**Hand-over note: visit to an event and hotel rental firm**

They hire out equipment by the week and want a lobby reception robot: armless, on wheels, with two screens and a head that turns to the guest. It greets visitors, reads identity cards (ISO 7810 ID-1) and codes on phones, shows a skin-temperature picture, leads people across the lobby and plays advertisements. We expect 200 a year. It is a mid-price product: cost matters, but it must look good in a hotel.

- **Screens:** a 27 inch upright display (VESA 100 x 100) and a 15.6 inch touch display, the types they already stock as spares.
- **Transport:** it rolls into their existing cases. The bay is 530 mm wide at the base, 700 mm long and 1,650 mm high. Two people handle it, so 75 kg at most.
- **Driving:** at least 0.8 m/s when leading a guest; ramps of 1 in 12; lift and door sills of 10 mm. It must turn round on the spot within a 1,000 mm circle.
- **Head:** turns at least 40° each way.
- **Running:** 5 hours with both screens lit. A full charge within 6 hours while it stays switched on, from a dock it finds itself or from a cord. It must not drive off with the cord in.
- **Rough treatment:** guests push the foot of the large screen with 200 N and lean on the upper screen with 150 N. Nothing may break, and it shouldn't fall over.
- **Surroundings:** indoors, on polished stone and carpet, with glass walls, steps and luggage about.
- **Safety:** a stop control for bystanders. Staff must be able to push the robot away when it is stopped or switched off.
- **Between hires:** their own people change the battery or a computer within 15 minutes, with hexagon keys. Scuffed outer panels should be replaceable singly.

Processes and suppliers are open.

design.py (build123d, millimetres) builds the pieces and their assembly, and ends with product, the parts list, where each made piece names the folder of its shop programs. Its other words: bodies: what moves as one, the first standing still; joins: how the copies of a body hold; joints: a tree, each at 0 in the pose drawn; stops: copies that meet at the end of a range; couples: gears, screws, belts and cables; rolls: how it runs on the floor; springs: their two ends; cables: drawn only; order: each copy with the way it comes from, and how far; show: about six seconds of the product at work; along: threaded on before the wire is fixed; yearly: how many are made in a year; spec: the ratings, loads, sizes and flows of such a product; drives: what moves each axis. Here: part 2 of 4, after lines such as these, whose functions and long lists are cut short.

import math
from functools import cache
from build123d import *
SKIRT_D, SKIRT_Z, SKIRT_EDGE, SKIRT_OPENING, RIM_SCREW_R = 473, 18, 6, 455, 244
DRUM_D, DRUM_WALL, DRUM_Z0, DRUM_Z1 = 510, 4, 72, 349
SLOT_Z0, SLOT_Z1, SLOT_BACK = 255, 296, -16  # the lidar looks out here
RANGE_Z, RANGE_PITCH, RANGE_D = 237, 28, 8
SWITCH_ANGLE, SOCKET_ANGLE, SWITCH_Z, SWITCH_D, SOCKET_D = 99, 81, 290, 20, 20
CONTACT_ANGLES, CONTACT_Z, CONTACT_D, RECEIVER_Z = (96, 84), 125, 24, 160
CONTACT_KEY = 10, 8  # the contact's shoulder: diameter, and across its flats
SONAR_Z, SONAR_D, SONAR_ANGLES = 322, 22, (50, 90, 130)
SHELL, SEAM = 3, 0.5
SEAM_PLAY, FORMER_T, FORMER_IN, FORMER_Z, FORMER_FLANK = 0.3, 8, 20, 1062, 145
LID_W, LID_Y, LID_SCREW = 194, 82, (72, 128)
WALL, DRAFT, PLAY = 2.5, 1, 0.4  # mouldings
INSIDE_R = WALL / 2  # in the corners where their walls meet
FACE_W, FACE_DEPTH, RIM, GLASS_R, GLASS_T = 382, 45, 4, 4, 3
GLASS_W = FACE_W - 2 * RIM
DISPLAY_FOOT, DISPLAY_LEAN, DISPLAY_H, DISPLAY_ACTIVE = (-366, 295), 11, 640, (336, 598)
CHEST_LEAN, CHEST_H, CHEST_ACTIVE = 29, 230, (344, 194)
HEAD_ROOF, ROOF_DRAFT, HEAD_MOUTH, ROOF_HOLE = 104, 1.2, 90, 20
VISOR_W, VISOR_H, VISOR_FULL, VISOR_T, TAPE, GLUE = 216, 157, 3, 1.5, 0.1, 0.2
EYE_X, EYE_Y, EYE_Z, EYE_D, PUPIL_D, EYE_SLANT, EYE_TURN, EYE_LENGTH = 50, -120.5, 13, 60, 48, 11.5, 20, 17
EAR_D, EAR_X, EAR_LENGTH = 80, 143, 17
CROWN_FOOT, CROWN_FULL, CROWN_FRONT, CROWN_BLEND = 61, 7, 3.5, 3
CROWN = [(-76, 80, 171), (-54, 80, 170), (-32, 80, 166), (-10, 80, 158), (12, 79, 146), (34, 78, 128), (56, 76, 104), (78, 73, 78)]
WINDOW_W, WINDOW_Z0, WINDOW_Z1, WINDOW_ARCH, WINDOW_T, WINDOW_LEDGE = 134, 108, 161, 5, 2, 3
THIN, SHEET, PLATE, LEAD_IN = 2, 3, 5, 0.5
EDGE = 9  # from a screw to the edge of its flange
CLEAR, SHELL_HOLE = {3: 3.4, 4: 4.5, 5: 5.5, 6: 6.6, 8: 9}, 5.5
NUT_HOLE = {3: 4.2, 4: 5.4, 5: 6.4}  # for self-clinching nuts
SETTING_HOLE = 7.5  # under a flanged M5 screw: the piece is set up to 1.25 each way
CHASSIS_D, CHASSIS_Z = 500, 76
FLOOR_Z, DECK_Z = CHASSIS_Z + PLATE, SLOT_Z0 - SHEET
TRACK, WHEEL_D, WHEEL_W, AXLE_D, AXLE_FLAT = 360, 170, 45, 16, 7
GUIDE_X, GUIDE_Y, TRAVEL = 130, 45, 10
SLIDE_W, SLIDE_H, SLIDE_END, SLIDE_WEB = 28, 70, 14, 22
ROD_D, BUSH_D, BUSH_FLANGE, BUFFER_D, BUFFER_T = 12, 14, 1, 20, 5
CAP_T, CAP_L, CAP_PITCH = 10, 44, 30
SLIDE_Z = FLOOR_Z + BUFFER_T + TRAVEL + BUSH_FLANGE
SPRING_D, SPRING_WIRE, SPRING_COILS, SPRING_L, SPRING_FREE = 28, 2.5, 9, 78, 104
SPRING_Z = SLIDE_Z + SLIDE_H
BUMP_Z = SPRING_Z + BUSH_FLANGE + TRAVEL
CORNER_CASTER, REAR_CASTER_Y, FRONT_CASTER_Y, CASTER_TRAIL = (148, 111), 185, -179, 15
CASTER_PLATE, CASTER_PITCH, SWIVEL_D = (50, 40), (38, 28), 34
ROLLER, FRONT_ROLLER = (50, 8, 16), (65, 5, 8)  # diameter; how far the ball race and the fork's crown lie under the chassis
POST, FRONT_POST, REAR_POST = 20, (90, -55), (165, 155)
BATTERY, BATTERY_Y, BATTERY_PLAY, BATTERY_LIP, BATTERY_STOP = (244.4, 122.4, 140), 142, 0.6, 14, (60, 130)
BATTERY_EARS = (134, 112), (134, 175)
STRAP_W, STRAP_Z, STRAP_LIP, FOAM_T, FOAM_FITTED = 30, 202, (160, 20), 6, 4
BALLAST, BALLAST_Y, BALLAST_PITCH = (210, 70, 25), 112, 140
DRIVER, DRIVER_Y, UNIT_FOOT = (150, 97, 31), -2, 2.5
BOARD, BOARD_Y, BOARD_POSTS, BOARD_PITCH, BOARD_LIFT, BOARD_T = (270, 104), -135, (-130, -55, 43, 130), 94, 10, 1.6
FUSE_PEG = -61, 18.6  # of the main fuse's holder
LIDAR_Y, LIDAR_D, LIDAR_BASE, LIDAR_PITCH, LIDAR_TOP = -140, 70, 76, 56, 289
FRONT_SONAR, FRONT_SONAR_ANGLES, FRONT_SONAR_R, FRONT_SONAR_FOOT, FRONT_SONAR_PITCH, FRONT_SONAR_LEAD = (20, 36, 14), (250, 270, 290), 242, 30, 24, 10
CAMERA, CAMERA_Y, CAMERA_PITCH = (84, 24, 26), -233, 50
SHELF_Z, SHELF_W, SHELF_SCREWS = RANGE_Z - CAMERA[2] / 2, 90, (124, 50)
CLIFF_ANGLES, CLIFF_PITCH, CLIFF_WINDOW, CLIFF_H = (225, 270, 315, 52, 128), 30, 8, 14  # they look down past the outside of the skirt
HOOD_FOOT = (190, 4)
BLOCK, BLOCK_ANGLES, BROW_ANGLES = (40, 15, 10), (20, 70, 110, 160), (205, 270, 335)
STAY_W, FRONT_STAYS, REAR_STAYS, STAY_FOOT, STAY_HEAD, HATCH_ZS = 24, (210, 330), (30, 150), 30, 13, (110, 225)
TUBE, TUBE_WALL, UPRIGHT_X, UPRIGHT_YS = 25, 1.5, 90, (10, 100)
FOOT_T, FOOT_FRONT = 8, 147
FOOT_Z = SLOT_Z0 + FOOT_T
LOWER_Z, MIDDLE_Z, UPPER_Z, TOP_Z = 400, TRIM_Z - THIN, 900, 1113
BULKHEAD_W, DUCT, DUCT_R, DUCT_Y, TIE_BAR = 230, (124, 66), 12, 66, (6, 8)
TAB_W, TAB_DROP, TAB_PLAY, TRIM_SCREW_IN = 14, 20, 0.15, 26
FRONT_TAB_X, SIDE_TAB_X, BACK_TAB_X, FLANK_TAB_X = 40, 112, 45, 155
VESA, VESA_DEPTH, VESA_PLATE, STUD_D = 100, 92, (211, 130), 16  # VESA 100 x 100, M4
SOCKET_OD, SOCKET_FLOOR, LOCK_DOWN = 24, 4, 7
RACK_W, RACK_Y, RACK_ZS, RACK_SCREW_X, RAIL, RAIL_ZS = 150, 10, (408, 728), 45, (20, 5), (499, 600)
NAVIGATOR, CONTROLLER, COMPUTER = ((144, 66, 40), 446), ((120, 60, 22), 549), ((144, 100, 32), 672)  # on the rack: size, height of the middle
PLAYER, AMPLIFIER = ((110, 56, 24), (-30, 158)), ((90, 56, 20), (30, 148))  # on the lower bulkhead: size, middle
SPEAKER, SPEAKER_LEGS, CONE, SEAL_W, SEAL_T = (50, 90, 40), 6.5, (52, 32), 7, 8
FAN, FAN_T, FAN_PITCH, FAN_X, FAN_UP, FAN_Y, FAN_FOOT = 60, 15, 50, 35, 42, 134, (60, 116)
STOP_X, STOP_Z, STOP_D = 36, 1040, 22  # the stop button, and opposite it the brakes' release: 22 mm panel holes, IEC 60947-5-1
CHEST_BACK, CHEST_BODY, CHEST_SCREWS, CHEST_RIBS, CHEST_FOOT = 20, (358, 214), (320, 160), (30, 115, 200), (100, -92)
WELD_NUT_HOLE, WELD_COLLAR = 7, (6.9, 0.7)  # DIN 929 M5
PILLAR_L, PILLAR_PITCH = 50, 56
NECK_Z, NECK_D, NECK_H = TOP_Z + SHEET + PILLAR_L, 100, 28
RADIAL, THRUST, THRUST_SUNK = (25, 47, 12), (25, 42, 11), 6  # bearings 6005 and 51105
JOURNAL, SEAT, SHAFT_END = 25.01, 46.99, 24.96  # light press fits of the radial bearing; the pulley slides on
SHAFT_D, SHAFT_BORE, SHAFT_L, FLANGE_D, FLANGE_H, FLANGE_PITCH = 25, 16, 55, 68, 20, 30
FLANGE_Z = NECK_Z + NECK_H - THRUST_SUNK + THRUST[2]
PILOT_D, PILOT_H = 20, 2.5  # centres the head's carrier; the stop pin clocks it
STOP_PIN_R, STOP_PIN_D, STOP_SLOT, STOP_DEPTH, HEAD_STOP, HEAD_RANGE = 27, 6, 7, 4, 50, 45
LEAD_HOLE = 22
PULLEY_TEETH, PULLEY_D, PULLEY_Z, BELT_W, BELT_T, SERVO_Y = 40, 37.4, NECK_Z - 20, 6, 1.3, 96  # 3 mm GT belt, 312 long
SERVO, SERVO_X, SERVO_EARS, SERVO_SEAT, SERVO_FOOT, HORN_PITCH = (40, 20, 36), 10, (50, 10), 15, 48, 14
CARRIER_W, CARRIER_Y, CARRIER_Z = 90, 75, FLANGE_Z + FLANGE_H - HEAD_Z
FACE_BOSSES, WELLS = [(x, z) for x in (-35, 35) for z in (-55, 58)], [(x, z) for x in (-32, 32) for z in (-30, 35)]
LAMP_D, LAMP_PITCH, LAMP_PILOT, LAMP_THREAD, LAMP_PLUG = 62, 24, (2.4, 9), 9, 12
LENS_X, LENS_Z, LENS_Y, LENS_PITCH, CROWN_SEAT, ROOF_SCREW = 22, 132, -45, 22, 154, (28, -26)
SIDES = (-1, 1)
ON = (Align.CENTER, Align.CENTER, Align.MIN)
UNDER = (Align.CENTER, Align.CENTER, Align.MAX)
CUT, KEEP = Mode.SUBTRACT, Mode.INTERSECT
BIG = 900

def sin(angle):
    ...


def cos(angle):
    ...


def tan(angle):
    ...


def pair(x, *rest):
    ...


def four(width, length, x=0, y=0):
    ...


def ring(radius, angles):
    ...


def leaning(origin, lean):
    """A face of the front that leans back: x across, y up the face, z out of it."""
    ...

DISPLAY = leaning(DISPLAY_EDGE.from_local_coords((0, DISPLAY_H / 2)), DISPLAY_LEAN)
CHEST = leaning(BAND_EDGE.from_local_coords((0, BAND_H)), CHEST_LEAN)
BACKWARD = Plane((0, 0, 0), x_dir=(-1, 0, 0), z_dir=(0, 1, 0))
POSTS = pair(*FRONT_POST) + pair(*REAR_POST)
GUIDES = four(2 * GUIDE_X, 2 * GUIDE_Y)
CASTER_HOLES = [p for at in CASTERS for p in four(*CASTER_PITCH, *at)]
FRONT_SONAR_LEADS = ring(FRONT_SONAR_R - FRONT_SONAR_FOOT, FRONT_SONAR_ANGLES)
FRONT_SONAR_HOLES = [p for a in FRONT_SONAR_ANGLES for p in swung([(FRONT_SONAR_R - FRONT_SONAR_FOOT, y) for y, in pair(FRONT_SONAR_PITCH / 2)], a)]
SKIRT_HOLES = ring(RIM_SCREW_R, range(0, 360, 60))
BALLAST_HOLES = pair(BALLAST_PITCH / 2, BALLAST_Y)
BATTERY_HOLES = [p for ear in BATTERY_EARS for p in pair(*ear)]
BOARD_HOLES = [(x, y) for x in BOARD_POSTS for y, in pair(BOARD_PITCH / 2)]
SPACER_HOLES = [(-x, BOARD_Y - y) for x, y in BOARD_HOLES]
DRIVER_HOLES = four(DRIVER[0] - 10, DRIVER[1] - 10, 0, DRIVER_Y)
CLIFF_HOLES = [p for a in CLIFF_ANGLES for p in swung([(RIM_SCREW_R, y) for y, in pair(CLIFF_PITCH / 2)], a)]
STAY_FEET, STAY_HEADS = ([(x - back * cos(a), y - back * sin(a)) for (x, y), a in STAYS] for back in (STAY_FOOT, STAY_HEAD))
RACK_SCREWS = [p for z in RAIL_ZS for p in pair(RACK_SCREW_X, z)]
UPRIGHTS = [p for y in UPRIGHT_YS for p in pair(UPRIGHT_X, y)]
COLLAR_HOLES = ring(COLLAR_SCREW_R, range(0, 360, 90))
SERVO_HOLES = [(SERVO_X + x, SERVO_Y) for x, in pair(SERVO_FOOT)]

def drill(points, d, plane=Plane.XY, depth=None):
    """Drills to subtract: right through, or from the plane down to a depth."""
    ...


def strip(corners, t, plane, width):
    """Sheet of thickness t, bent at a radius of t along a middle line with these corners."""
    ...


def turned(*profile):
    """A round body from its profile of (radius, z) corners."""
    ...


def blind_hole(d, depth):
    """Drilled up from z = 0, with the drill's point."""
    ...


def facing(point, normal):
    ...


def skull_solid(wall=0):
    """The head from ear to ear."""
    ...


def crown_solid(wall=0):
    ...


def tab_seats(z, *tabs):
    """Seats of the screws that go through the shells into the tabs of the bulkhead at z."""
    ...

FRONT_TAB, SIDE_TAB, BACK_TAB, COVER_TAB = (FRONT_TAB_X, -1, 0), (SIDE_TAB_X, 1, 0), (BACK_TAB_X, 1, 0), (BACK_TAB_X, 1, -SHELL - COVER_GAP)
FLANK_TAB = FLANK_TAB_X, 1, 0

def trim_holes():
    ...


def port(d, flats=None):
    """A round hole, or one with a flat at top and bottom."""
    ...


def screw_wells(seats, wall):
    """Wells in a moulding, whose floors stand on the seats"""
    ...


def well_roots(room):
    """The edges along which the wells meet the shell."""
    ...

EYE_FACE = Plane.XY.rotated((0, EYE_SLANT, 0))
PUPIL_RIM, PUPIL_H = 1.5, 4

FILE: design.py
def make_eye_ring():
    """A light guide whose face lies flush with the visor."""
    with BuildPart() as eye:
        Cylinder(EYE_D / 2, 2 * (EYE_LENGTH - 3))
        split(bisect_by=EYE_FACE, keep=Keep.BOTTOM)
        with BuildPart(mode=CUT):
            Cylinder(EYE_D / 2 - 2, 2 * EYE_LENGTH)
            split(bisect_by=EYE_FACE.offset(-2 * PUPIL_RIM), keep=Keep.BOTTOM)
        with BuildPart():
            with Locations(*pair(LAMP_PITCH / 2, 0)):
                Cylinder(3.5, 2 * EYE_LENGTH)
            split(bisect_by=EYE_FACE.offset(-1.5 * PUPIL_RIM), keep=Keep.BOTTOM)
        add(drill([(0, 0)], PUPIL_D + 2 * GLUE, EYE_FACE, PUPIL_RIM), mode=CUT)
        add(drill(pair(LAMP_PITCH / 2, 0), LAMP_PILOT[0], Plane.XY.offset(LAMP_PILOT[1] - EYE_LENGTH), LAMP_PILOT[1]), mode=CUT)
    return eye.part


def dome(d, z, rim, height):
    """The profile of a disc that stands on z, with an upright rim and a domed face."""
    with BuildSketch() as profile:
        with BuildLine():
            Polyline((0, z + height), (0, z), (d / 2, z), (d / 2, z + rim))
            TangentArc((0, z + height), (d / 2, z + rim), tangent=(1, 0))
        make_face()
    return profile.sketch


def make_pupil():
    with BuildPart() as pupil:
        with BuildSketch(Plane.XZ):
            add(dome(PUPIL_D, 0, PUPIL_RIM, PUPIL_H))
        revolve(axis=Axis.Z)
    return pupil.part


EAR_BOSS, EAR_FLANGE, EAR_CROWN = (34, 4), (84, 2), 3


def make_ear():
    """A lit disc; its flange keeps it inside the head, its boss carries the lamp."""
    with BuildPart() as ear:
        with BuildSketch(Plane.XZ):
            add(dome(EAR_D, EAR_BOSS[1], EAR_LENGTH - EAR_BOSS[1] - EAR_CROWN, EAR_LENGTH - EAR_BOSS[1]))
            Rectangle(EAR_BOSS[0] / 2, EAR_BOSS[1], align=Align.MIN)
            with Locations((0, EAR_BOSS[1])):
                Rectangle(EAR_FLANGE[0] / 2, EAR_FLANGE[1], align=Align.MIN)
        revolve(axis=Axis.Z)
        add(drill(pair(LAMP_PITCH / 2, 0), 3, Plane.XY.offset(LAMP_THREAD), LAMP_THREAD), mode=CUT)
    return ear.part


def window_outline(grow):
    half = WINDOW_W / 2 + grow
    with BuildSketch() as outline:
        with BuildLine():
            Polyline((-half, WINDOW_Z1 + grow), (-half, WINDOW_Z0 - grow), (half, WINDOW_Z0 - grow), (half, WINDOW_Z1 + grow))
            ThreePointArc((half, WINDOW_Z1 + grow), (0, WINDOW_Z1 + WINDOW_ARCH + grow), (-half, WINDOW_Z1 + grow))
        make_face()
        fillet(outline.vertices(), 10 + grow)
    return outline.sketch


CROWN_FACE = Plane.XZ.offset(-CROWN[0][0])
CROWN_SEATS = [Pos(x, y, CROWN_SEAT) for x, y in pair(*ROOF_SCREW)]


def crown_room(wall, front):
    with BuildPart() as room:
        add(crown_solid(wall))
        split(bisect_by=Plane((0, CROWN[0][0] + front, WINDOW_Z0), z_dir=(0, cos(DRAFT / 2), -sin(DRAFT / 2))))
        add(screw_wells(CROWN_SEATS, wall), mode=CUT)
    return room.part


def make_crown():
    """Two screws behind its crest hold it on the cameras' bracket."""
    with BuildPart() as room:
        add(crown_room(WALL, CROWN_FRONT))
        split(bisect_by=Plane.XY.offset(CROWN_FOOT + 5))
        fillet([room.faces().sort_by(Axis.Y)[0].edges().sort_by(Axis.Z)[-1], *well_roots(room)], INSIDE_R)
    with BuildPart() as crown:
        add(crown_solid())
        split(bisect_by=Plane.XY.offset(CROWN_FOOT + 10))
        fillet(crown.faces().sort_by(Axis.Y)[0].edges().sort_by(Axis.Z)[-1], CROWN_BLEND)
        add(room.part, mode=CUT)
        add(skull_solid(-PLAY), mode=CUT)
        for grow, depth in ((GLUE, WINDOW_T), (-WINDOW_LEDGE, 2 * CROWN_FRONT)):
            with BuildSketch(CROWN_FACE):
                add(window_outline(grow))
            extrude(amount=-depth, mode=CUT)
        add(screw_wells(CROWN_SEATS, 0), mode=CUT)
        add(drill(pair(*ROOF_SCREW), CLEAR[3], Plane.XY.offset(CROWN_SEAT + 2 * WALL), 3 * WALL), mode=CUT)
    return crown.part


def make_crown_window():
    """Dark sheet with a port for each camera: a thermal camera can't see through plastic."""
    with BuildPart() as window:
        with BuildSketch():
            add(window_outline(0))
            with Locations(*pair(LENS_X, LENS_Z)):
                Circle(7, mode=CUT)
        extrude(amount=WINDOW_T)
    return window.part


# ---------------------------------------------------------------- the base
def holes(points, d):
    """Round holes, to subtract in a sketch."""
    with BuildSketch() as sketch:
        with Locations(*points):
            Circle(d / 2)
    return sketch.sketch


SPIGOT_D, SPIGOT_L = 9, PLATE - 0.5


def make_chassis_plate():
    with BuildPart() as plate:
        with BuildSketch():
            Circle(CHASSIS_D / 2)
            with Locations(*pair(TRACK / 2, 0)):
                RectangleRounded(WHEEL_W + 7, WHEEL_D + 10, 6, mode=CUT)
            with Locations(*pair(GUIDE_X - 4, 0)):
                RectangleRounded(SLIDE_W + 48, CAP_L + 18, 6, mode=CUT)
            with Locations(*[Rot(0, 0, a) * Pos(CHASSIS_D / 2, 0) for a in CLIFF_ANGLES]):
                SlotCenterToCenter(CHASSIS_D - 2 * RIM_SCREW_R, CLIFF_WINDOW + 2, mode=CUT)
            add(holes(POSTS, CLEAR[8]), mode=CUT)
            add(holes(GUIDES, SPIGOT_D), mode=CUT)
            add(holes(CASTER_HOLES + BALLAST_HOLES, 5), mode=CUT)
            add(holes(SKIRT_HOLES + DRIVER_HOLES + BATTERY_HOLES + STAY_FEET, 4), mode=CUT)
            add(holes(SPACER_HOLES + CLIFF_HOLES, 3), mode=CUT)
        extrude(amount=PLATE)
    return plate.part


def make_ballast():
    """Balances the portrait display."""
    with BuildPart() as ballast:
        Box(*BALLAST, align=ON)
        add(drill([(x, y - BALLAST_Y) for x, y in BALLAST_HOLES], CLEAR[5]), mode=CUT)
    return ballast.part


def make_deck():
    with BuildPart() as deck:
        with BuildSketch():
            Circle(CHASSIS_D / 2)
            with Locations((0, DUCT_Y)):
                RectangleRounded(*DUCT, DUCT_R, mode=CUT)
            add(holes([(0, LIDAR_Y)], LIDAR_D + 3), mode=CUT)
            add(holes(POSTS, CLEAR[8]), mode=CUT)
            add(holes(GUIDES, CLEAR[6]), mode=CUT)
            add(holes(four(*SHELF_SCREWS, 0, LIDAR_Y) + pair(*HOOD_FOOT) + ring(RIM_SCREW_R, BLOCK_ANGLES), NUT_HOLE[4]), mode=CUT)
            add(holes(STAY_HEADS, CLEAR[4]), mode=CUT)
            add(holes(FRONT_SONAR_HOLES, NUT_HOLE[3]), mode=CUT)
            add(holes(FRONT_SONAR_LEADS, FRONT_SONAR_LEAD), mode=CUT)
        extrude(amount=SHEET)
    return deck.part


POST_L, POST_THREAD = DECK_Z - FLOOR_Z, 22


def make_deck_post():
    """Square, for a spanner or a gripper. The battery's strap is screwed to the rear pair."""
    with BuildPart() as post:
        Box(POST, POST, POST_L, align=ON)
        add(drill([(0, 0)], 8, Plane.XY.offset(POST_L), POST_THREAD), mode=CUT)
        add(drill([(0, 0)], 8, Plane.YX, POST_THREAD), mode=CUT)
        add(drill([(0, STRAP_Z - FLOOR_Z)], 5, Plane.XZ), mode=CUT)
    return post.part


def make_hatch_stay():
    """A channel between chassis and deck; the outer face of its web is x = 0."""
    web, bottom, top = -THIN / 2, THIN / 2, POST_L - THIN / 2
    with BuildPart() as stay:
        add(strip([(-STAY_FOOT - EDGE, bottom), (web, bottom), (web, top), (-STAY_HEAD - EDGE, top)], THIN, Plane.XZ, STAY_W))
        add(drill([(-STAY_FOOT, 0)], CLEAR[4], Plane.XY.offset(THIN), THIN), mode=CUT)
        add(drill([(-STAY_HEAD, 0)], NUT_HOLE[4], Plane.XY.offset(POST_L), THIN), mode=CUT)
        add(drill([(0, z - FLOOR_Z) for z in HATCH_ZS], NUT_HOLE[4], Plane.YZ), mode=CUT)
    return stay.part


CAP_SEAT, CAP_THREAD = 0.5 - AXLE_FLAT, 19  # the cap stands 0.5 off, so that it presses on the axle's flat
SLIDE_BOTTOM, SLIDE_TOP = SLIDE_Z - WHEEL_D / 2, SPRING_Z - WHEEL_D / 2
SLIDE_OUTLINE = [(CAP_L / 2, CAP_SEAT), (CAP_L / 2, SLIDE_BOTTOM), (GUIDE_Y + SLIDE_END, SLIDE_BOTTOM), (GUIDE_Y + SLIDE_END, SLIDE_TOP), (GUIDE_Y - SLIDE_END, SLIDE_TOP),
                 (GUIDE_Y - SLIDE_END, SLIDE_BOTTOM + SLIDE_WEB)]


def slide_outline():
    with BuildSketch() as outline:
        Polygon(*SLIDE_OUTLINE, *[(-y, z) for y, z in SLIDE_OUTLINE[::-1]], align=None)
        fillet([outline.vertices().sort_by_distance(corner)[0] for k in (1, 5) for corner in pair(*SLIDE_OUTLINE[k])], 7)
        with Locations((0, -AXLE_D / 2)):
            SlotCenterToCenter(AXLE_D, AXLE_D + 0.04, rotation=90, mode=CUT)
    return outline.sketch


def make_wheel_carrier():
    """About the motor's axle, which lies in the notch. Each of its two towers takes two bushes."""
    with BuildPart() as carrier:
        with BuildSketch(Plane.YZ):
            add(slide_outline())
        extrude(amount=SLIDE_W / 2, both=True)
        add(drill([(0, y) for y, in pair(GUIDE_Y)], BUSH_D), mode=CUT)
        chamfer(carrier.edges().filter_by(GeomType.CIRCLE).filter_by(lambda edge: edge.is_closed), LEAD_IN)
        add(drill([(0, y) for y, in pair(CAP_PITCH / 2)], 6, Plane.XY.offset(CAP_SEAT + CAP_THREAD), CAP_THREAD), mode=CUT)
    return carrier.part


def make_axle_cap():
    with BuildPart() as cap:
        Box(SLIDE_W, CAP_L, CAP_T, align=UNDER)
        add(drill([(0, y) for y, in pair(CAP_PITCH / 2)], CLEAR[6]), mode=CUT)
    return cap.part


ROD_PLAY = 0.25  # the moulded bushes close in their seats and swell in damp air, and two rods share one carrier
ROD_FIT, SPIGOT_FIT, ROD_HEAD_D, ROD_THREAD, ROD_BAR = ROD_D - ROD_PLAY, SPIGOT_D - 0.03, 32, 20, (4, 8)
ROD_SHOULDER, ROD_SEAT = BUMP_Z + BUFFER_T - FLOOR_Z, SPRING_Z + SPRING_L - FLOOR_Z
ROD_PROFILE = [(SPIGOT_FIT / 2 - LEAD_IN, -SPIGOT_L), (SPIGOT_FIT / 2, LEAD_IN - SPIGOT_L), (SPIGOT_FIT / 2, 0), (ROD_FIT / 2 - 0.3, 0), (ROD_FIT / 2, 1), (ROD_FIT / 2, ROD_SHOULDER),
               (BUFFER_D / 2, ROD_SHOULDER), (BUFFER_D / 2, ROD_SEAT), (ROD_HEAD_D / 2, ROD_SEAT)]
ROD_BAR_Z = (ROD_SEAT + POST_L) / 2


def make_spring_rod():
    """It guides the carrier between chassis and deck. Its spigot stands in a reamed hole, its shoulder backs the upper buffer, its head holds the spring down and has a hole for a pin spanner."""
    with BuildPart() as rod:
        add(turned((0, -SPIGOT_L), *ROD_PROFILE, (ROD_HEAD_D / 2, POST_L), (0, POST_L)))
        add(drill([(0, 0)], 6, Plane.XY.offset(POST_L), ROD_THREAD), mode=CUT)
        add(drill([(0, 0)], 6, Plane.YX.offset(SPIGOT_L), ROD_THREAD), mode=CUT)
        with Locations(facing((0, -ROD_HEAD_D / 2, ROD_BAR_Z), (0, 1, 0))):
            add(blind_hole(*ROD_BAR), mode=CUT)
    return rod.part


def washer(outer, bore, height):
    with BuildPart() as body:
        with BuildSketch():
            Circle(outer / 2)
            Circle(bore / 2, mode=CUT)
        extrude(amount=height)
    return body.part


def make_wheel_spring():
    return washer(SPRING_D, SPRING_D - 2 * SPRING_WIRE, SPRING_L)


def make_buffer():
    return washer(BUFFER_D, ROD_D + 2 * TAPE, BUFFER_T)


BATTERY_SIDE, BATTERY_FRONT, BATTERY_BACK = BATTERY[0] / 2 + BATTERY_PLAY + THIN / 2, BATTERY_Y - BATTERY[1] / 2, BATTERY_Y + BATTERY[1] / 2
STRAP_Y = BATTERY_BACK + FOAM_FITTED


def make_battery_tray():
    """The pack slides in from behind, between two lips and up to two stops."""
    (ear_x, first), (ear_x, last) = BATTERY_EARS
    stop, floor, start, end, half = BATTERY_FRONT - THIN / 2, THIN / 2, first - EDGE, BATTERY_BACK - 8, BATTERY_SIDE - 8
    with BuildPart() as tray:
        with BuildSketch():
            with Locations((0, start)):
                Rectangle(2 * half, end - start, align=(Align.CENTER, Align.MIN))
            with Locations((0, first), (0, last)):
                RectangleRounded(2 * (ear_x + EDGE), 2 * EDGE, 4)
        extrude(amount=THIN)
        add(strip([(-BATTERY_SIDE, BATTERY_LIP), (-BATTERY_SIDE, floor), (BATTERY_SIDE, floor), (BATTERY_SIDE, BATTERY_LIP)], THIN, Plane.XZ.offset(-(first + last) / 2), last - first - 3 * EDGE))
        for x, in pair(half - BATTERY_STOP[0] / 2 - 10):
            add(strip([(stop, BATTERY_STOP[1]), (stop, floor), (first, floor)], THIN, Plane.YZ.offset(x), BATTERY_STOP[0]))
        add(drill(BATTERY_HOLES, CLEAR[4]), mode=CUT)
        add(drill([(x, y) for x, y in CASTER_HOLES + BALLAST_HOLES if start < y < end and abs(x) < half], 7), mode=CUT)  # for the tips of screws
    return tray.part


def make_battery_strap():
    """About its middle height. It presses the pack against the tray's stops, and its lip holds it down."""
    back, ear, end = STRAP_Y + THIN / 2, REAR_POST[1] + (POST + THIN) / 2, REAR_POST[0] + EDGE
    top = FLOOR_Z + THIN + BATTERY[2] + BATTERY_PLAY + THIN / 2 - STRAP_Z
    with BuildPart() as strap:
        add(strip([(-end, ear), (-BATTERY_SIDE, ear), (-BATTERY_SIDE, back), (BATTERY_SIDE, back), (BATTERY_SIDE, ear), (end, ear)], THIN, Plane.XY, STRAP_W))
        add(strip([(back, 0), (back, top), (back - STRAP_LIP[1], top)], THIN, Plane.YZ, STRAP_LIP[0]))
        add(drill(pair(REAR_POST[0], 0), CLEAR[5], Plane.XZ), mode=CUT)
    return strap.part


def make_battery_pad():
    with BuildPart() as pad:
        Box(BATTERY[0] - 20, STRAP_W, FOAM_T, align=ON)
    return pad.part


def make_sensor_shelf():
    """Hangs under the deck with the lidar and the depth camera."""
    half, top, end = SHELF_W / 2 + THIN / 2, DECK_Z - SHELF_Z - THIN / 2, SHELF_SCREWS[0] / 2 + EDGE
    with BuildPart() as shelf:
        add(strip([(-end, top), (-half, top), (-half, -THIN / 2), (half, -THIN / 2), (half, top), (end, top)], THIN, Plane.XZ, LIDAR_BASE))
        with BuildSketch():
            with Locations((0, CAMERA_Y - LIDAR_Y - 10)):
                RectangleRounded(CAMERA_PITCH + 20, LIDAR_Y - CAMERA_Y, 5, align=(Align.CENTER, Align.MIN))
            add(holes(pair(CAMERA_PITCH / 2, CAMERA_Y - LIDAR_Y), CLEAR[3]), mode=CUT)
        extrude(amount=-THIN)
        add(drill(four(LIDAR_PITCH, LIDAR_PITCH), CLEAR[3]), mode=CUT)
        add(drill(four(*SHELF_SCREWS), CLEAR[4]), mode=CUT)
    return shelf.part


def make_lidar_hood():
    """Roof and back wall of the lidar's slot; it stands on z = 0."""
    wall, roof, radius = SLOT_BACK + THIN / 2, SLOT_Z1 - SLOT_Z0 + THIN / 2, DRUM_D / 2 - DRUM_WALL - 0.7
    with BuildPart() as hood:
        add(strip([(SLOT_BACK - 8, roof), (wall, roof), (wall, 2.5 * THIN)], THIN, Plane.YZ, 2 * radius - 3))
        with BuildSketch(Plane.XY.offset(roof - THIN / 2)):
            Circle(radius)
            with Locations((0, SLOT_BACK - THIN - 4)):
                Rectangle(2 * radius - 3, BIG, align=(Align.CENTER, Align.MAX), mode=KEEP)
        extrude(amount=THIN)
        for x, y in pair(*HOOD_FOOT):
            add(strip([(wall, 10), (wall, THIN / 2), (y + EDGE, THIN / 2)], THIN, Plane.YZ.offset(x), 50))
        add(drill(pair(*HOOD_FOOT), CLEAR[4]), mode=CUT)
        add(drill(ring(RIM_SCREW_R, BROW_ANGLES), NUT_HOLE[4]), mode=CUT)
    return hood.part


CONTACT_H, CONTACT_SHOULDER, CONTACT_THREAD, CONTACT_NECK = 3, DRUM_WALL + 0.15, 19, (3.8, 2)
# on the stud, from the shoulder inward: wide washer, nut, the lead's lug, conical spring washer, nut
WIDE_WASHER, NUT_H, LUG_T, SPRING_WASHER = (15, 5.3, 1.2), 4.7, 0.8, (11, 5.3, 1.2)
CONTACT_NUT_IN = CONTACT_SHOULDER + WIDE_WASHER[2]
LUG_IN = CONTACT_NUT_IN + NUT_H
LUG_BARREL, LUG_L = 4.5, 15


def make_charging_contact():
    """A button with an M5 stud. Its shoulder goes through the hatch and takes the nuts' force, which the plastic doesn't see; two flats keep it from turning."""
    neck = -CONTACT_SHOULDER - CONTACT_NECK[1]
    with BuildPart() as contact:
        add(turned((0, CONTACT_H), (CONTACT_D / 2, CONTACT_H), (CONTACT_D / 2, 0), (CONTACT_NECK[0] / 2, 0), (CONTACT_NECK[0] / 2, neck), (2.5, neck),
                   (2.5, 0.6 - CONTACT_THREAD), (1.9, -CONTACT_THREAD), (0, -CONTACT_THREAD)))
        with BuildSketch():
            add(port(*CONTACT_KEY))
        extrude(amount=-CONTACT_SHOULDER)
    return contact.part


def make_power_board():
    with BuildPart() as board:
        with BuildSketch():
            RectangleRounded(*BOARD, 3)
            add(holes(BOARD_HOLES, 3.2), mode=CUT)
            add(holes([FUSE_PEG], 2.4), mode=CUT)
        extrude(amount=BOARD_T)
    return board.part


def make_lamp_board():
    """A ring of LEDs behind an eye or an ear."""
    with BuildPart() as board:
        with BuildSketch():
            Circle(LAMP_D / 2)
            add(holes(pair(LAMP_PITCH / 2, 0), 3.2), mode=CUT)
        extrude(amount=BOARD_T)
    return board.part


# ---------------------------------------------------------------- the welded frame and what it carries
def make_frame_foot():
    with BuildPart() as foot:
        with BuildSketch() as outline:
            x0, x1, y0, y1 = FOOT_FRONT, REAR_POST[0] + 14, SLOT_BACK + 5, REAR_POST[1] + 14
            Polygon((-x0, y0), (x0, y0), (x1, y1), (BULKHEAD_W / 2, y1), (UPRIGHT_X, y1 - 50), (-UPRIGHT_X, y1 - 50), (-BULKHEAD_W / 2, y1), (-x1, y1), align=None)
            fillet(outline.vertices(), 8)
            with Locations((0, DUCT_Y)):
                RectangleRounded(*DUCT, DUCT_R, mode=CUT)
            add(holes(pair(*REAR_POST), CLEAR[8]), mode=CUT)
            add(holes(pair(GUIDE_X, GUIDE_Y), CLEAR[6]), mode=CUT)
            add(holes(UPRIGHTS, 8), mode=CUT)
        extrude(amount=FOOT_T)
    return foot.part


def tube_section():
    with BuildSketch() as tube:
        RectangleRounded(TUBE, TUBE, 2 * TUBE_WALL)
        RectangleRounded(TUBE - 2 * TUBE_WALL, TUBE - 2 * TUBE_WALL, TUBE_WALL, mode=CUT)
    return tube.sketch


def make_upright():
    with BuildPart() as upright:
        with BuildSketch():
            add(tube_section())
        extrude(amount=TOP_Z - FOOT_Z)
    return upright.part


VESA_BACK = DISPLAY.from_local_coords((0, 0, -VESA_DEPTH - PLATE))
OUTRIGGER_L = UPRIGHT_YS[0] - TUBE / 2 - VESA_BACK.Y


def make_outrigger():
    """From an upright forward to the display's plate."""
    with BuildPart() as outrigger:
        with BuildSketch(Plane.XZ):
            add(tube_section())
        extrude(amount=OUTRIGGER_L + TUBE)
        split(bisect_by=leaning((0, -OUTRIGGER_L, 0), DISPLAY_LEAN), keep=Keep.BOTTOM)
        add(drill([(0, -OUTRIGGER_L / 2)], 4, Plane.XY, TUBE), mode=CUT)  # vent
    return outrigger.part


def make_display_plate():
    (wing, edge), ends = (size / 2 for size in VESA_PLATE), TUBE / 2 + 6
    half = [(edge, -edge), (wing, -ends), (wing, ends), (edge, edge)]
    with BuildPart() as plate:
        with BuildSketch() as outline:
            Polygon(*half, *[(-x, -y) for x, y in half], align=None)
            fillet(outline.vertices(), 10)
            Circle(30, mode=CUT)
            add(holes(four(VESA, VESA), 5), mode=CUT)
        extrude(amount=PLATE)
    return plate.part


def tab_frame(seat, z, t):
    """The upright plane of a tab, and the corners of its middle line."""
    point, normal = seat
    out = Vector(normal.X, normal.Y).normalized()
    middle = point - normal * (SHELL + TAB_PLAY + t / 2) - Vector(0, 0, z)
    down = Vector(normal.Z, -normal.dot(out))
    corner = down * ((t / 2 - middle.Z) / down.Y)
    return Plane(middle, x_dir=out, z_dir=out.cross(Vector(0, 0, 1))), [corner - Vector(30, 0), corner, down * 8]


def bulkhead(z, t, seats, corners, openings):
    """A plate at z whose tabs are bent down to lie against the shells."""
    tabs = [tab_frame(seat, z, t) for seat in seats]
    roots = [plane.from_local_coords((line[1].X - 6 * t, 0, side * (TAB_W / 2 + 5))) for plane, line in tabs for side in SIDES]
    outline = sorted(corners + [(p.X, p.Y) for p in roots], key=lambda p: math.atan2(p[1] - 30, p[0]))
    with BuildPart() as plate:
        with BuildSketch():
            Polygon(*outline, align=None)
        extrude(amount=t)
        for (plane, line), (point, normal) in zip(tabs, seats):
            add(strip(line, t, plane, TAB_W))
            with Locations(facing(plane.origin, normal)):
                Cylinder(NUT_HOLE[4] / 2, 2 * t, mode=CUT)
        extrude(openings, amount=t, dir=(0, 0, 1), mode=CUT)
    return plate.part

def bulkhead_openings(reach, *drilled):
    """For the uprights and the harness, which is tied to the bar across the duct; and holes (points, diameter)."""
    front, bar, back = DUCT_Y - DUCT[1] / 2, DUCT_Y + TIE_BAR[1], DUCT_Y + DUCT[1] / 2
    with BuildSketch() as openings:
        with Locations(*UPRIGHTS):
            RectangleRounded(TUBE + 0.4, TUBE + 0.4, 2)
        for y0, y1 in ((front, bar - TIE_BAR[0] / 2), (bar + TIE_BAR[0] / 2, back)):
            with Locations((0, (y0 + y1) / 2)):
                RectangleRounded(DUCT[0], y1 - y0, 8)
        with Locations((0, -30)):
            RectangleRounded(2 * FRONT_TAB_X + 20, reach, 20, align=(Align.CENTER, Align.MAX))
        for points, d in drilled:
            add(holes(points, d))
    return openings.sketch


def unit_holes(size):
    return four(size[0] - 10, size[1] - 10)


BULKHEAD_CORNERS = pair(BULKHEAD_W / 2, UPRIGHT_YS[0] - 30)
FLANK_CORNERS = pair(BULKHEAD_W / 2 + 5, GUIDE_Y + 12)  # a long driver passes to the frame's screws
APRON_HOLES = [(x + v, y + u) for size, (x, y) in (PLAYER, AMPLIFIER) for u, v in unit_holes(size)]


def make_lower_bulkhead():
    seats = tab_seats(LOWER_Z, FRONT_TAB, SIDE_TAB, COVER_TAB)
    return bulkhead(LOWER_Z, THIN, seats, BULKHEAD_CORNERS, bulkhead_openings(170, (APRON_HOLES, NUT_HOLE[3])))


def make_middle_bulkhead():
    seats = tab_seats(MIDDLE_Z, FRONT_TAB, SIDE_TAB, COVER_TAB)
    corners = BULKHEAD_CORNERS + pair(BULKHEAD_W / 2 + 6, UPRIGHT_YS[1] - 10)
    return bulkhead(MIDDLE_Z, THIN, seats, corners, bulkhead_openings(135, (trim_holes() + pair(*FAN_FOOT), NUT_HOLE[4])))


def make_upper_bulkhead():
    corners = BULKHEAD_CORNERS + FLANK_CORNERS + pair(BULKHEAD_W / 2, UPRIGHT_YS[1] + 22)
    return bulkhead(UPPER_Z, THIN, tab_seats(UPPER_Z, FRONT_TAB, BACK_TAB, FLANK_TAB), corners, bulkhead_openings(115))


def make_top_plate():
    with BuildSketch() as openings:
        Circle(LEAD_HOLE / 2)
        with Locations((0, -62)):
            SlotCenterToCenter(70, 24)
        with Locations((SERVO_X, SERVO_Y)):
            RectangleRounded(SERVO[0] + 4, SERVO[1] + 8, 3)
        add(holes(four(PILLAR_PITCH, PILLAR_PITCH), NUT_HOLE[5]))
        add(holes(pair(*CHEST_FOOT), SETTING_HOLE))
        add(holes(SERVO_HOLES + pair(*LID_SCREW), NUT_HOLE[4]))
    corners = pair(BULKHEAD_W / 2 + 5, CHEST_FOOT[1] - 16) + FLANK_CORNERS + pair(BULKHEAD_W / 2, UPRIGHT_YS[1] + 19) + pair(LID_SCREW[0] + EDGE, LID_SCREW[1] + EDGE)
    return bulkhead(TOP_Z, SHEET, tab_seats(TOP_Z - SHEET, BACK_TAB, FLANK_TAB), corners, openings.sketch)


APRON_Z = LOWER_Z + THIN
RACK_HOLES = [(x, y + z) for size, z in (NAVIGATOR, CONTROLLER, COMPUTER) for x, y in unit_holes(size)]
RAIL_L = 2 * UPRIGHT_X - TUBE - 0.4


def make_rack_rail():
    """Welded between the front uprights."""
    with BuildPart() as rail:
        with BuildSketch():
            Rectangle(RAIL_L, RAIL[0])
            add(holes(pair(RACK_SCREW_X, 0), 4), mode=CUT)
        extrude(amount=RAIL[1])
    return rail.part


def make_rack():
    """Carries the computers; it is screwed to its rails from behind."""
    with BuildPart() as rack:
        with BuildSketch():
            with Locations((0, RACK_ZS[0])):
                RectangleRounded(RACK_W, RACK_ZS[1] - RACK_ZS[0], 4, align=(Align.CENTER, Align.MIN))
            add(holes(RACK_HOLES, NUT_HOLE[3]), mode=CUT)
            add(holes(RACK_SCREWS, SHELL_HOLE), mode=CUT)
        extrude(amount=SHEET)
    return rack.part


FAN_HOLES = [p for at in pair(FAN_X, FAN_UP) for p in four(FAN_PITCH, FAN_PITCH, *at)]


def make_twin_bracket():
    """For the two fans."""
    wall = FAN_Y - THIN / 2
    with BuildPart() as bracket:
        add(strip([(FAN_FOOT[1] - EDGE, THIN / 2), (wall, THIN / 2), (wall, FAN_UP + FAN / 2 + 2)], THIN, Plane.YZ, 2 * FAN_X + FAN + 6))
        add(drill(pair(*FAN_FOOT), CLEAR[4]), mode=CUT)
        add(drill(pair(FAN_X, FAN_UP), FAN - 4, Plane.XZ), mode=CUT)
        add(drill(FAN_HOLES, NUT_HOLE[4], Plane.XZ), mode=CUT)
    return bracket.part


SOCKET_L, SOCKET_BORE = VESA_DEPTH - FACE_DEPTH, STUD_D + 0.4
STUD_L, STUD_THREAD, STUD_NECK, STUD_GROOVE, STUD_BAR = 30, 10, (3, 1.5), (13, 5), (4, 12)


def make_display_stud():
    """M4 into the display, through its tray; a groove for the locking screw, and a cross hole to tighten it by."""
    r, root, (low, high) = STUD_D / 2, STUD_GROOVE[0] / 2, (STUD_L - LOCK_DOWN + side * STUD_GROOVE[1] / 2 for side in SIDES)
    with BuildPart() as stud:
        add(turned((0, 0), (r - 2, 0), (r, 2), (r, low), (root, low), (root, high), (r, high), (r, STUD_L), (STUD_NECK[0] / 2, STUD_L), (STUD_NECK[0] / 2, STUD_L + STUD_NECK[1]),
                   (2, STUD_L + STUD_NECK[1]), (2, STUD_L + STUD_THREAD - 0.5), (1.5, STUD_L + STUD_THREAD), (0, STUD_L + STUD_THREAD)))
        add(drill([(0, STUD_BAR[1])], STUD_BAR[0], Plane.XZ), mode=CUT)
    return stud.part


def make_display_socket():
    """Set to a gauge on the display's plate. It leans back, so the display hangs in it by its weight; a screw from the side locks the stud."""
    bore = SOCKET_BORE / 2
    with BuildPart() as socket:
        add(turned((SETTING_HOLE / 2, 0), (SOCKET_OD / 2, 0), (SOCKET_OD / 2, SOCKET_L), (bore + LEAD_IN, SOCKET_L), (bore, SOCKET_L - LEAD_IN), (bore, SOCKET_FLOOR), (SETTING_HOLE / 2, SOCKET_FLOOR)))
        add(drill([(0, SOCKET_L - LOCK_DOWN)], 4, Plane.YZ.offset(SOCKET_OD / 2), SOCKET_OD / 2), mode=CUT)
    return socket.part


def make_speaker_seal():
    """Round the cone; the shell squeezes it."""
    with BuildPart() as seal:
        with BuildSketch():
            SlotOverall(*(size + 2 * SEAL_W for size in CONE), rotation=90)
            SlotOverall(*CONE, rotation=90, mode=CUT)
        extrude(amount=SEAL_T)
    return seal.part


CHEST_HOLES = four(*CHEST_SCREWS, 0, CHEST_H / 2)


def make_chest_plate():
    """In the console's coordinates. It clamps the console against the screen's rim, and its foot lies on the top plate."""
    middle, way = -CHEST_BACK - THIN / 2, Vector(sin(CHEST_LEAN), -cos(CHEST_LEAN))
    bend = Vector((TOP_Z + SHEET + THIN / 2 - CHEST.origin.Z - middle * sin(CHEST_LEAN)) / cos(CHEST_LEAN), middle)
    foot = CHEST.to_local_coords(Vector(*CHEST_FOOT, TOP_Z + SHEET + THIN / 2))
    with BuildPart() as plate:
        with BuildSketch(Plane.XY.offset(-CHEST_BACK)):
            with Locations((0, CHEST_H / 2)):
                RectangleRounded(GLASS_W - 2, CHEST_H - 30, 8)
            with Locations((0, bend.X - 8)):
                RectangleRounded(BULKHEAD_W + 12, CHEST_H, 2, align=(Align.CENTER, Align.MIN), mode=CUT)
            with Locations((0, 70)):
                RectangleRounded(BULKHEAD_W, 60, 15, mode=CUT)
            add(holes(CHEST_HOLES, CLEAR[4]), mode=CUT)
        extrude(amount=-THIN)
        add(strip([bend - Vector(20, 0), bend, Vector(foot.Y, foot.Z) + way * 11], THIN, Plane.YZ, BULKHEAD_W))
        with Locations(*[facing((x, foot.Y, foot.Z), (0, cos(CHEST_LEAN), sin(CHEST_LEAN))) for x, in pair(foot.X)]):
            Cylinder(WELD_NUT_HOLE / 2, 2 * THIN, mode=CUT)
    return plate.part


# ---------------------------------------------------------------- the neck and what the head hides
NECK_BORE, NECK_THREAD, NECK_SUNK = 40, 11, (10, 6)
STOP_ARC = HEAD_STOP - math.degrees((STOP_SLOT - STOP_PIN_D) / 2 / STOP_PIN_R)


def make_neck_block():
    seat, top = SEAT / 2, THRUST[1] / 2 + 0.05
    with BuildPart() as block:
        add(turned((seat + 0.5, 0), (NECK_D / 2, 0), (NECK_D / 2, NECK_H), (top + 0.5, NECK_H), (top, NECK_H - 0.5), (top, NECK_H - THRUST_SUNK), (NECK_BORE / 2 - 3, NECK_H - THRUST_SUNK),
                   (NECK_BORE / 2 - 3, RADIAL[2] + 1), (NECK_BORE / 2, RADIAL[2] + 1), (NECK_BORE / 2, RADIAL[2]), (seat, RADIAL[2]), (seat, 0.5)))
        with BuildSketch(Plane.XY.offset(NECK_H)):
            with BuildLine(mode=Mode.PRIVATE):
                arc = CenterArc((0, 0), STOP_PIN_R, 270 - STOP_ARC, 2 * STOP_ARC)
            SlotArc(arc, STOP_SLOT)
        extrude(amount=-STOP_DEPTH, mode=CUT)
        add(drill(COLLAR_HOLES, 4, Plane.XY.offset(NECK_H), NECK_THREAD), mode=CUT)
        add(drill(four(PILLAR_PITCH, PILLAR_PITCH), CLEAR[5]), mode=CUT)
        add(drill(four(PILLAR_PITCH, PILLAR_PITCH), NECK_SUNK[0], Plane.XY.offset(NECK_H), NECK_SUNK[1]), mode=CUT)
    return block.part


PIN_L, PIN_OUT, JOURNAL_L = 30, 7.5, FLANGE_Z - NECK_Z


def make_neck_shaft():
    """Hollow, for the head's leads. Its flange rests on the thrust bearing at z = 0."""
    bore = SHAFT_BORE / 2
    with BuildPart() as shaft:
        add(turned((bore, -SHAFT_L), (SHAFT_END / 2 - 1, -SHAFT_L), (SHAFT_END / 2, 1 - SHAFT_L), (SHAFT_END / 2, -JOURNAL_L), (JOURNAL / 2, 0.5 - JOURNAL_L), (JOURNAL / 2, 0),
                   (FLANGE_D / 2, 0), (FLANGE_D / 2, FLANGE_H), (PILOT_D / 2, FLANGE_H), (PILOT_D / 2, FLANGE_H + PILOT_H - LEAD_IN),
                   (PILOT_D / 2 - LEAD_IN, FLANGE_H + PILOT_H), (bore, FLANGE_H + PILOT_H)))
        add(drill(four(FLANGE_PITCH, FLANGE_PITCH), 4, Plane.XY.offset(FLANGE_H), NECK_THREAD), mode=CUT)
        add(drill([(0, -STOP_PIN_R)], STOP_PIN_D), mode=CUT)
    return shaft.part


def make_servo_bracket():
    """About the middle of the servo. Its slot sets the belt's tension."""
    wall, top = SERVO_EARS[0] / 2 + 10, SERVO_SEAT - THIN / 2
    with BuildPart() as bracket:
        add(strip([(SERVO[0] / 2 + 0.5, top), (wall, top), (wall, THIN / 2), (SERVO_FOOT + 8, THIN / 2)], THIN, Plane.XZ, SERVO[1] + 2))
        add(drill([(SERVO_EARS[0] / 2, y) for y, in pair(SERVO_EARS[1] / 2)], NUT_HOLE[3]), mode=CUT)
        with BuildSketch():
            with Locations((SERVO_FOOT, 0)):
                SlotCenterToCenter(7, CLEAR[4], rotation=90)
        extrude(amount=THIN, mode=CUT)
    return bracket.part


def make_head_carrier():
    wall, floor = CARRIER_Y - SHEET / 2, CARRIER_Z + SHEET / 2
    with BuildPart() as carrier:
        add(strip([(-wall, FACE_BOSSES[1][1] + EDGE), (-wall, floor), (wall, floor), (wall, WELLS[1][1] + EDGE)], SHEET, Plane.YZ, CARRIER_W))
        add(drill(four(FLANGE_PITCH, FLANGE_PITCH), CLEAR[4]), mode=CUT)
        add(drill([(0, 0)], PILOT_D + 0.3), mode=CUT)
        add(drill([(0, -STOP_PIN_R)], STOP_PIN_D + 0.3), mode=CUT)
        add(drill(FACE_BOSSES, CLEAR[4], Plane.XZ.offset(CARRIER_Y), SHEET), mode=CUT)
        add(drill(WELLS, NUT_HOLE[4], BACKWARD.offset(CARRIER_Y), SHEET), mode=CUT)
        add(drill(FACE_BOSSES[::2], 10, BACKWARD.offset(CARRIER_Y), SHEET), mode=CUT)
        with BuildSketch(Plane.XZ):
            with Locations((0, 0)):
                RectangleRounded(44, 70, 10)
        extrude(amount=CARRIER_Y, both=True, mode=CUT)
    return carrier.part


LENS_HOLES = [(x, LENS_Z + z) for x, in pair(LENS_X) for z, in pair(LENS_PITCH / 2)]
ROOF = Plane((0, 0, HEAD_ROOF), x_dir=(1, 0, 0), z_dir=(0, -sin(ROOF_DRAFT), cos(ROOF_DRAFT)))


def make_camera_bracket():
    """Stands on the head's roof; it carries both cameras and holds the crown down."""
    wall, end, top = LENS_Y + THIN / 2, ROOF_SCREW[1] + EDGE, CROWN_SEAT - THIN / 2
    foot = [(y, HEAD_ROOF + y * tan(ROOF_DRAFT) + THIN / 2 / cos(ROOF_DRAFT)) for y in (wall, end)]
    with BuildPart() as bracket:
        add(strip([(end, top), (wall, top), *foot], THIN, Plane.YZ, 2 * ROOF_SCREW[0] + 2 * EDGE))
        add(drill(LENS_HOLES, CLEAR[3], Plane.XZ), mode=CUT)
        add(drill(pair(LENS_X, LENS_Z), 10, Plane.XZ), mode=CUT)
        add(drill(pair(*ROOF_SCREW), NUT_HOLE[4], ROOF.offset(THIN), THIN), mode=CUT)
        add(drill(pair(*ROOF_SCREW), NUT_HOLE[3], Plane.XY.offset(CROWN_SEAT), THIN), mode=CUT)
    return bracket.part


# ---------------------------------------------------------------- standard parts
SCREW_HEADS = {"ISO4762": {3: (5.5, 3), 4: (7, 4), 5: (8.5, 5), 6: (10, 6), 8: (13, 8)}, "ISO7380": {3: (5.7, 1.65), 4: (7.6, 2.2), 5: (9.5, 2.75), 6: (10.5, 3.3), 8: (14, 4.4)}}


@cache
def make_screw(name):
    """ISO4762 M4x12 or ISO7380 M4x8, with its hexagon socket."""
    standard, size = name.split(" M")
    d, length = map(int, size.split("x"))
    across, high = SCREW_HEADS[standard][d]
    top = [(across / 2, 0.9 * high), (0.45 * across, high)] if standard == "ISO4762" else [(across / 2, 0.15 * high), (0.45 * across, 0.4 * high), (0.4 * d, high)]
    with BuildPart() as screw:
        add(turned((0, -length), (0.39 * d, -length), (d / 2, 0.12 * d - length), (d / 2, 0), (across / 2, 0), *top, (0, high)))
        with BuildSketch(Plane.XY.offset(high)):
            RegularPolygon(d * (0.46 if standard == "ISO4762" else 0.35), 6)
        extrude(amount=-0.55 * high, mode=CUT)
    return screw.part


SCREW_FLANGES = {4: (9.4, 0.8), 5: (11.8, 1), 6: (13.6, 1.2)}


@cache
def make_flanged_screw(d, length):
    """ISO 7380-2: its flange covers a wide hole."""
    across, high = SCREW_FLANGES[d]
    with BuildPart() as screw:
        add(make_screw(f"ISO7380 M{d}x{length}"))
        Cylinder(across / 2, high, align=ON)
    return screw.part


@cache
def make_clinch_nut(d):
    across, high = {3: (6.3, 1.5), 4: (7.9, 2), 5: (8.7, 2)}[d]
    return turned((d / 2, -0.9), (NUT_HOLE[d] / 2, -0.9), (NUT_HOLE[d] / 2, 0), (across / 2, 0), (across / 2, high), (d / 2, high))


def make_tapping_screw(d=2.9, length=9.5):
    return turned((0, -length), (0.3, -length), (d / 2, 0.8 * d - length), (d / 2, 0), (2.75, 0), (2.75, 1.3), (1.8, 2.4), (0, 2.4))


def make_set_screw(d=4, length=6):
    return turned((0, -length), (0.39 * d, -length), (d / 2, 0.12 * d - length), (d / 2, 0), (1, 0), (1, -2), (0, -2))


def hexagon(flats, height, bore=0):
    with BuildPart() as body:
        with BuildSketch():
            RegularPolygon(flats / 2, 6, major_radius=False)
            if bore:
                Circle(bore / 2, mode=CUT)
        extrude(amount=height)
    return body.part


def make_weld_nut():
    """Its collar centres it in the sheet, whose face is z = 0."""
    with BuildPart() as nut:
        add(hexagon(10, 4, 5))
        with Locations((0, 0, -WELD_COLLAR[1])):
            add(washer(WELD_COLLAR[0], 5, WELD_COLLAR[1]))
    return nut.part


def make_lug():
    """A ring terminal, whose barrel points to -y."""
    with BuildPart() as lug:
        with BuildSketch():
            Circle(5)
            Rectangle(LUG_BARREL - 1, LUG_L - 1, align=(Align.CENTER, Align.MAX))
            Circle(5.3 / 2, mode=CUT)
        extrude(amount=LUG_T)
        with Locations(facing((0, -LUG_L, LUG_BARREL / 2 - TAPE), (0, 1, 0))):
            Cylinder(LUG_BARREL / 2, 7, align=ON)
    return lug.part


def make_spacer(d, flats, length, stud):
    """A hexagon spacer, tapped at z = 0, with a stud at its other end."""
    with BuildPart() as spacer:
        add(hexagon(flats, length))
        with Locations((0, 0, length)):
            Cylinder(d / 2, stud, align=ON)
        Cylinder(d / 2, min(length - 2, 12), align=ON, mode=CUT)
    return spacer.part


def make_insert(d, length):
    return turned((d / 2, 0), (d / 2 + 0.5, 0), (d / 2 + 0.5, -length), (d / 2, -length))


def make_dowel(d, length):
    return turned((0, 0), (0.4 * d, 0), (d / 2, 0.1 * d), (d / 2, length - 0.1 * d), (0.4 * d, length), (0, length))


def make_grommet(d, t):
    """A cable bush whose barb snaps behind a sheet of thickness t."""
    bore, body = d / 2 - 1.5, d / 2 - 0.15
    return turned((bore, 1.5), (d / 2 + 1.5, 1.5), (d / 2 + 1.5, 0), (body, 0), (body, -t - TAPE), (d / 2 + 0.5, -t - TAPE), (body, -t - 2.5), (bore, -t - 2.5))


def make_bush():
    return turned((ROD_D / 2, BUSH_FLANGE), (10, BUSH_FLANGE), (10, 0), (BUSH_D / 2 + 0.025, 0), (BUSH_D / 2 + 0.025, -11), (ROD_D / 2, -11))


# ---------------------------------------------------------------- bought units
HUB_IN, BRAKE_D = TRACK / 2 - GUIDE_X - SLIDE_W / 2, 56


def make_hub_stator():
    """About the middle of its wheel; the axle, with the brake's case, its flat and the way for the lead, points to -z."""
    end, brake = -HUB_IN - SLIDE_W - 1, -WHEEL_W / 2 - 0.5
    with BuildPart() as stator:
        add(turned((4.5, end), (AXLE_D / 2, end), (AXLE_D / 2, -HUB_IN), (12, -HUB_IN), (12, 2 - HUB_IN), (BRAKE_D / 2, 2 - HUB_IN), (BRAKE_D / 2, brake), (12, brake),
                   (12, -14), (58, -14), (58, 14), (0, 14), (0, 0), (4.5, 0)))
        with Locations((0, -AXLE_FLAT, -HUB_IN)):
            Box(AXLE_D, AXLE_D, BIG, align=(Align.CENTER, Align.MAX, Align.MAX), mode=CUT)
    return stator.part


def make_hub_wheel():
    half = WHEEL_W / 2
    with BuildPart() as wheel:
        add(turned((12.05, -half), (62, -half), (64, 2 - half), (WHEEL_D / 2, 2 - half), (WHEEL_D / 2, half - 2), (64, half - 2), (62, half), (0, half), (0, 15), (59, 15), (59, -15), (12.05, -15)))
        fillet(wheel.edges().filter_by(GeomType.CIRCLE).group_by(SortBy.RADIUS)[-1], 9)
    return wheel.part


def make_caster_plate(size=ROLLER):
    d, race, crown = size
    with BuildPart() as plate:
        with BuildSketch():
            RectangleRounded(*CASTER_PLATE, 5)
            add(holes(four(*CASTER_PITCH), CLEAR[5]), mode=CUT)
        extrude(amount=-SHEET)
        add(turned((0, -SHEET), (SWIVEL_D / 2, -SHEET), (SWIVEL_D / 2, -race), (5, -race), (5, -crown - TAPE), (8, -crown - TAPE), (8, -crown - 1.5), (0, -crown - 1.5)))
    return plate.part


def make_caster_fork(size=ROLLER):
    d, race, crown = size
    axle = d / 2 - CHASSIS_Z
    with BuildPart() as fork:
        add(turned((5.05, -race - 0.03), (SWIVEL_D / 2, -race - 0.03), (SWIVEL_D / 2, -crown), (5.05, -crown)))
        with BuildSketch(*[Plane.YZ.offset(x) for x in (-13.5, 11)]):
            Polygon((-10, -crown), (CASTER_TRAIL - 7, axle - 7), (CASTER_TRAIL + 8, axle - 7), (CASTER_TRAIL + 8, axle + 6), (10, -crown), align=None)
        extrude(amount=2.5)
        with Locations(facing((0, CASTER_TRAIL, axle), (1, 0, 0))):
            Cylinder(4, 28)
    return fork.part


def make_caster_roller(size=ROLLER):
    with BuildPart() as roller:
        Cylinder(size[0] / 2, 21.6)
        fillet(roller.edges().filter_by(GeomType.CIRCLE), 5)
        Cylinder(4.04, size[0], mode=CUT)
    return roller.part


def make_battery():
    with BuildPart() as battery:
        Box(*BATTERY, align=ON)
        fillet(battery.edges(), 4)
    return battery.part


def make_unit(size, screw=3):
    """A computer or driver in its case: a base with four holes, ribs on top and a row of sockets at each end."""
    width, length, height = size
    with BuildPart() as unit:
        with BuildSketch():
            RectangleRounded(width, length, 3)
            add(holes(unit_holes(size), CLEAR[screw]), mode=CUT)
        extrude(amount=UNIT_FOOT)
        Box(width - 22, length, height, align=ON)
        with Locations((0, 0, height)):
            with GridLocations(10, 0, int(width / 10) - 3, 1):
                Box(5, length, 8, mode=CUT)
        with Locations(*pair(width / 2 - 11, 0, height / 2)):
            with GridLocations(0, 16, 1, int(length / 16) - 1):
                Box(8, 12, 7, mode=CUT)
    return unit.part


def make_lidar():
    with BuildPart() as lidar:
        with BuildSketch():
            RectangleRounded(LIDAR_BASE, LIDAR_BASE, 8)
        extrude(amount=DECK_Z - SHELF_Z - 1)
        Cylinder(LIDAR_D / 2, LIDAR_TOP - SHELF_Z, align=ON)
        fillet(lidar.edges().sort_by(Axis.Z)[-1], 4)
        add(drill(four(LIDAR_PITCH, LIDAR_PITCH), 3, Plane.YX, 6), mode=CUT)
    return lidar.part


def make_depth_camera():
    """The barrels of its projector and two eyes stand in the three holes of the front hatch, just under the skin, which cuts nothing off their view."""
    with BuildPart() as camera:
        Box(*CAMERA, align=ON)
        fillet(camera.edges().filter_by(Axis.Y), 4)
        with Locations(*[facing((k * RANGE_PITCH, -CAMERA[1] / 2, CAMERA[2] / 2), (0, -1, 0)) for k in (-1, 0, 1)]):
            Cylinder(RANGE_D / 2 - 0.75, 8, align=ON)
        add(drill(pair(CAMERA_PITCH / 2, 0), 3, Plane.XY.offset(6), 6), mode=CUT)
    return camera.part


def make_floor_sensor():
    """It looks down through its foot."""
    with BuildPart() as sensor:
        with BuildSketch():
            SlotCenterToCenter(CLIFF_PITCH, 9, rotation=90)
            add(holes([(0, y) for y, in pair(CLIFF_PITCH / 2)], CLEAR[3]), mode=CUT)
        extrude(amount=THIN)
        Box(11, 22, CLIFF_H, align=ON)
        Cylinder(CLIFF_WINDOW / 2 - 1, PLATE, align=UNDER)
    return sensor.part


def panel_part(d, body, rim, front):
    """A round part for a hole in a panel whose face is z = 0."""
    return turned((0, -body), (d / 2, -body), (d / 2, 0), (rim / 2, 0), (rim / 2, front), (0, front))


def make_round_sensor():
    return panel_part(SONAR_D - 0.3, 20, SONAR_D + 4, 2)


def make_front_sonar():
    """About the foot of its face, which looks along +x. Its lead leaves downward, through a spigot in the deck."""
    depth, width, height = FRONT_SONAR
    with BuildPart() as sonar:
        with BuildSketch():
            RectangleRounded(FRONT_SONAR_FOOT + 6, width, 3, align=(Align.MAX, Align.CENTER))
            add(holes([(-FRONT_SONAR_FOOT, y) for y, in pair(FRONT_SONAR_PITCH / 2)], CLEAR[3]), mode=CUT)
        extrude(amount=THIN)
        Box(depth, width, height, align=(Align.MAX, Align.CENTER, Align.MIN))
        Box(FRONT_SONAR_FOOT + 6, FRONT_SONAR_LEAD + 2, height / 2, align=(Align.MAX, Align.CENTER, Align.MIN))
        with Locations((-FRONT_SONAR_FOOT, 0)):
            Cylinder(FRONT_SONAR_LEAD / 2 - SEAM_PLAY, SHEET + 1, align=UNDER)
        add(drill(pair(width / 4, height / 2), 10, Plane.YZ, 2), mode=CUT)
    return sonar.part


def make_main_switch():
    with BuildPart() as switch:
        add(panel_part(SWITCH_D, 26, SWITCH_D + 4, 2))
        with BuildSketch(Plane.YZ):
            Polygon((-7, 2), (7, 2), (7, 5.5), (0, 3), (-7, 3), align=None)
        extrude(amount=6, both=True)
    return switch.part


def make_charging_socket():
    return turned((0, -16), (SOCKET_D / 2, -16), (SOCKET_D / 2, 0), (12, 0), (12, 4), (8, 4), (8, -6), (0, -6))


def make_stop_button():
    with BuildPart() as button:
        add(turned((0, -32), (STOP_D / 2, -32), (STOP_D / 2, 0), (14.5, 0), (14.5, 7), (9, 7), (9, 14), (20, 14), (20, 24), (0, 24)))
        fillet(button.edges().filter_by(GeomType.CIRCLE).sort_by(Axis.Z)[-1], 6)
    return button.part


def make_release_button():
    """Sunk in its collar, so that nothing leans on it."""
    return turned((0, -32), (STOP_D / 2, -32), (STOP_D / 2, 0), (14.5, 0), (14.5, 7), (11.5, 7), (11.5, 5), (0, 5))


def screen_case(height, active, *bodies):
    """A screen's dark border and its back, about the middle of its face."""
    with BuildPart() as case:
        for size, depth in (((GLASS_W, height), GLASS_T), *bodies):
            with BuildSketch():
                RectangleRounded(*size, GLASS_R)
            extrude(amount=-depth)
        Box(*active, GLASS_T, align=UNDER, mode=CUT)
    return case.part


def make_panel(active):
    with BuildPart() as panel:
        Box(*active, GLASS_T, align=UNDER)
    return panel.part


HUMP = 200, 150


def make_portrait_display():
    with BuildPart() as display:
        add(screen_case(DISPLAY_H, DISPLAY_ACTIVE, ((GLASS_W - 8, DISPLAY_H - 8), 15), (HUMP, FACE_DEPTH - SHELL)))
        add(drill(four(VESA, VESA), 4, Plane.XY.offset(SHELL - FACE_DEPTH + 10), 10), mode=CUT)
    return display.part


def make_chest_screen():
    with BuildPart() as screen:
        add(screen_case(CHEST_H, CHEST_ACTIVE, (CHEST_BODY, CHEST_BACK)))
        add(drill(four(*CHEST_SCREWS), 4, Plane.XY.offset(8 - CHEST_BACK), 8), mode=CUT)
    return screen.part
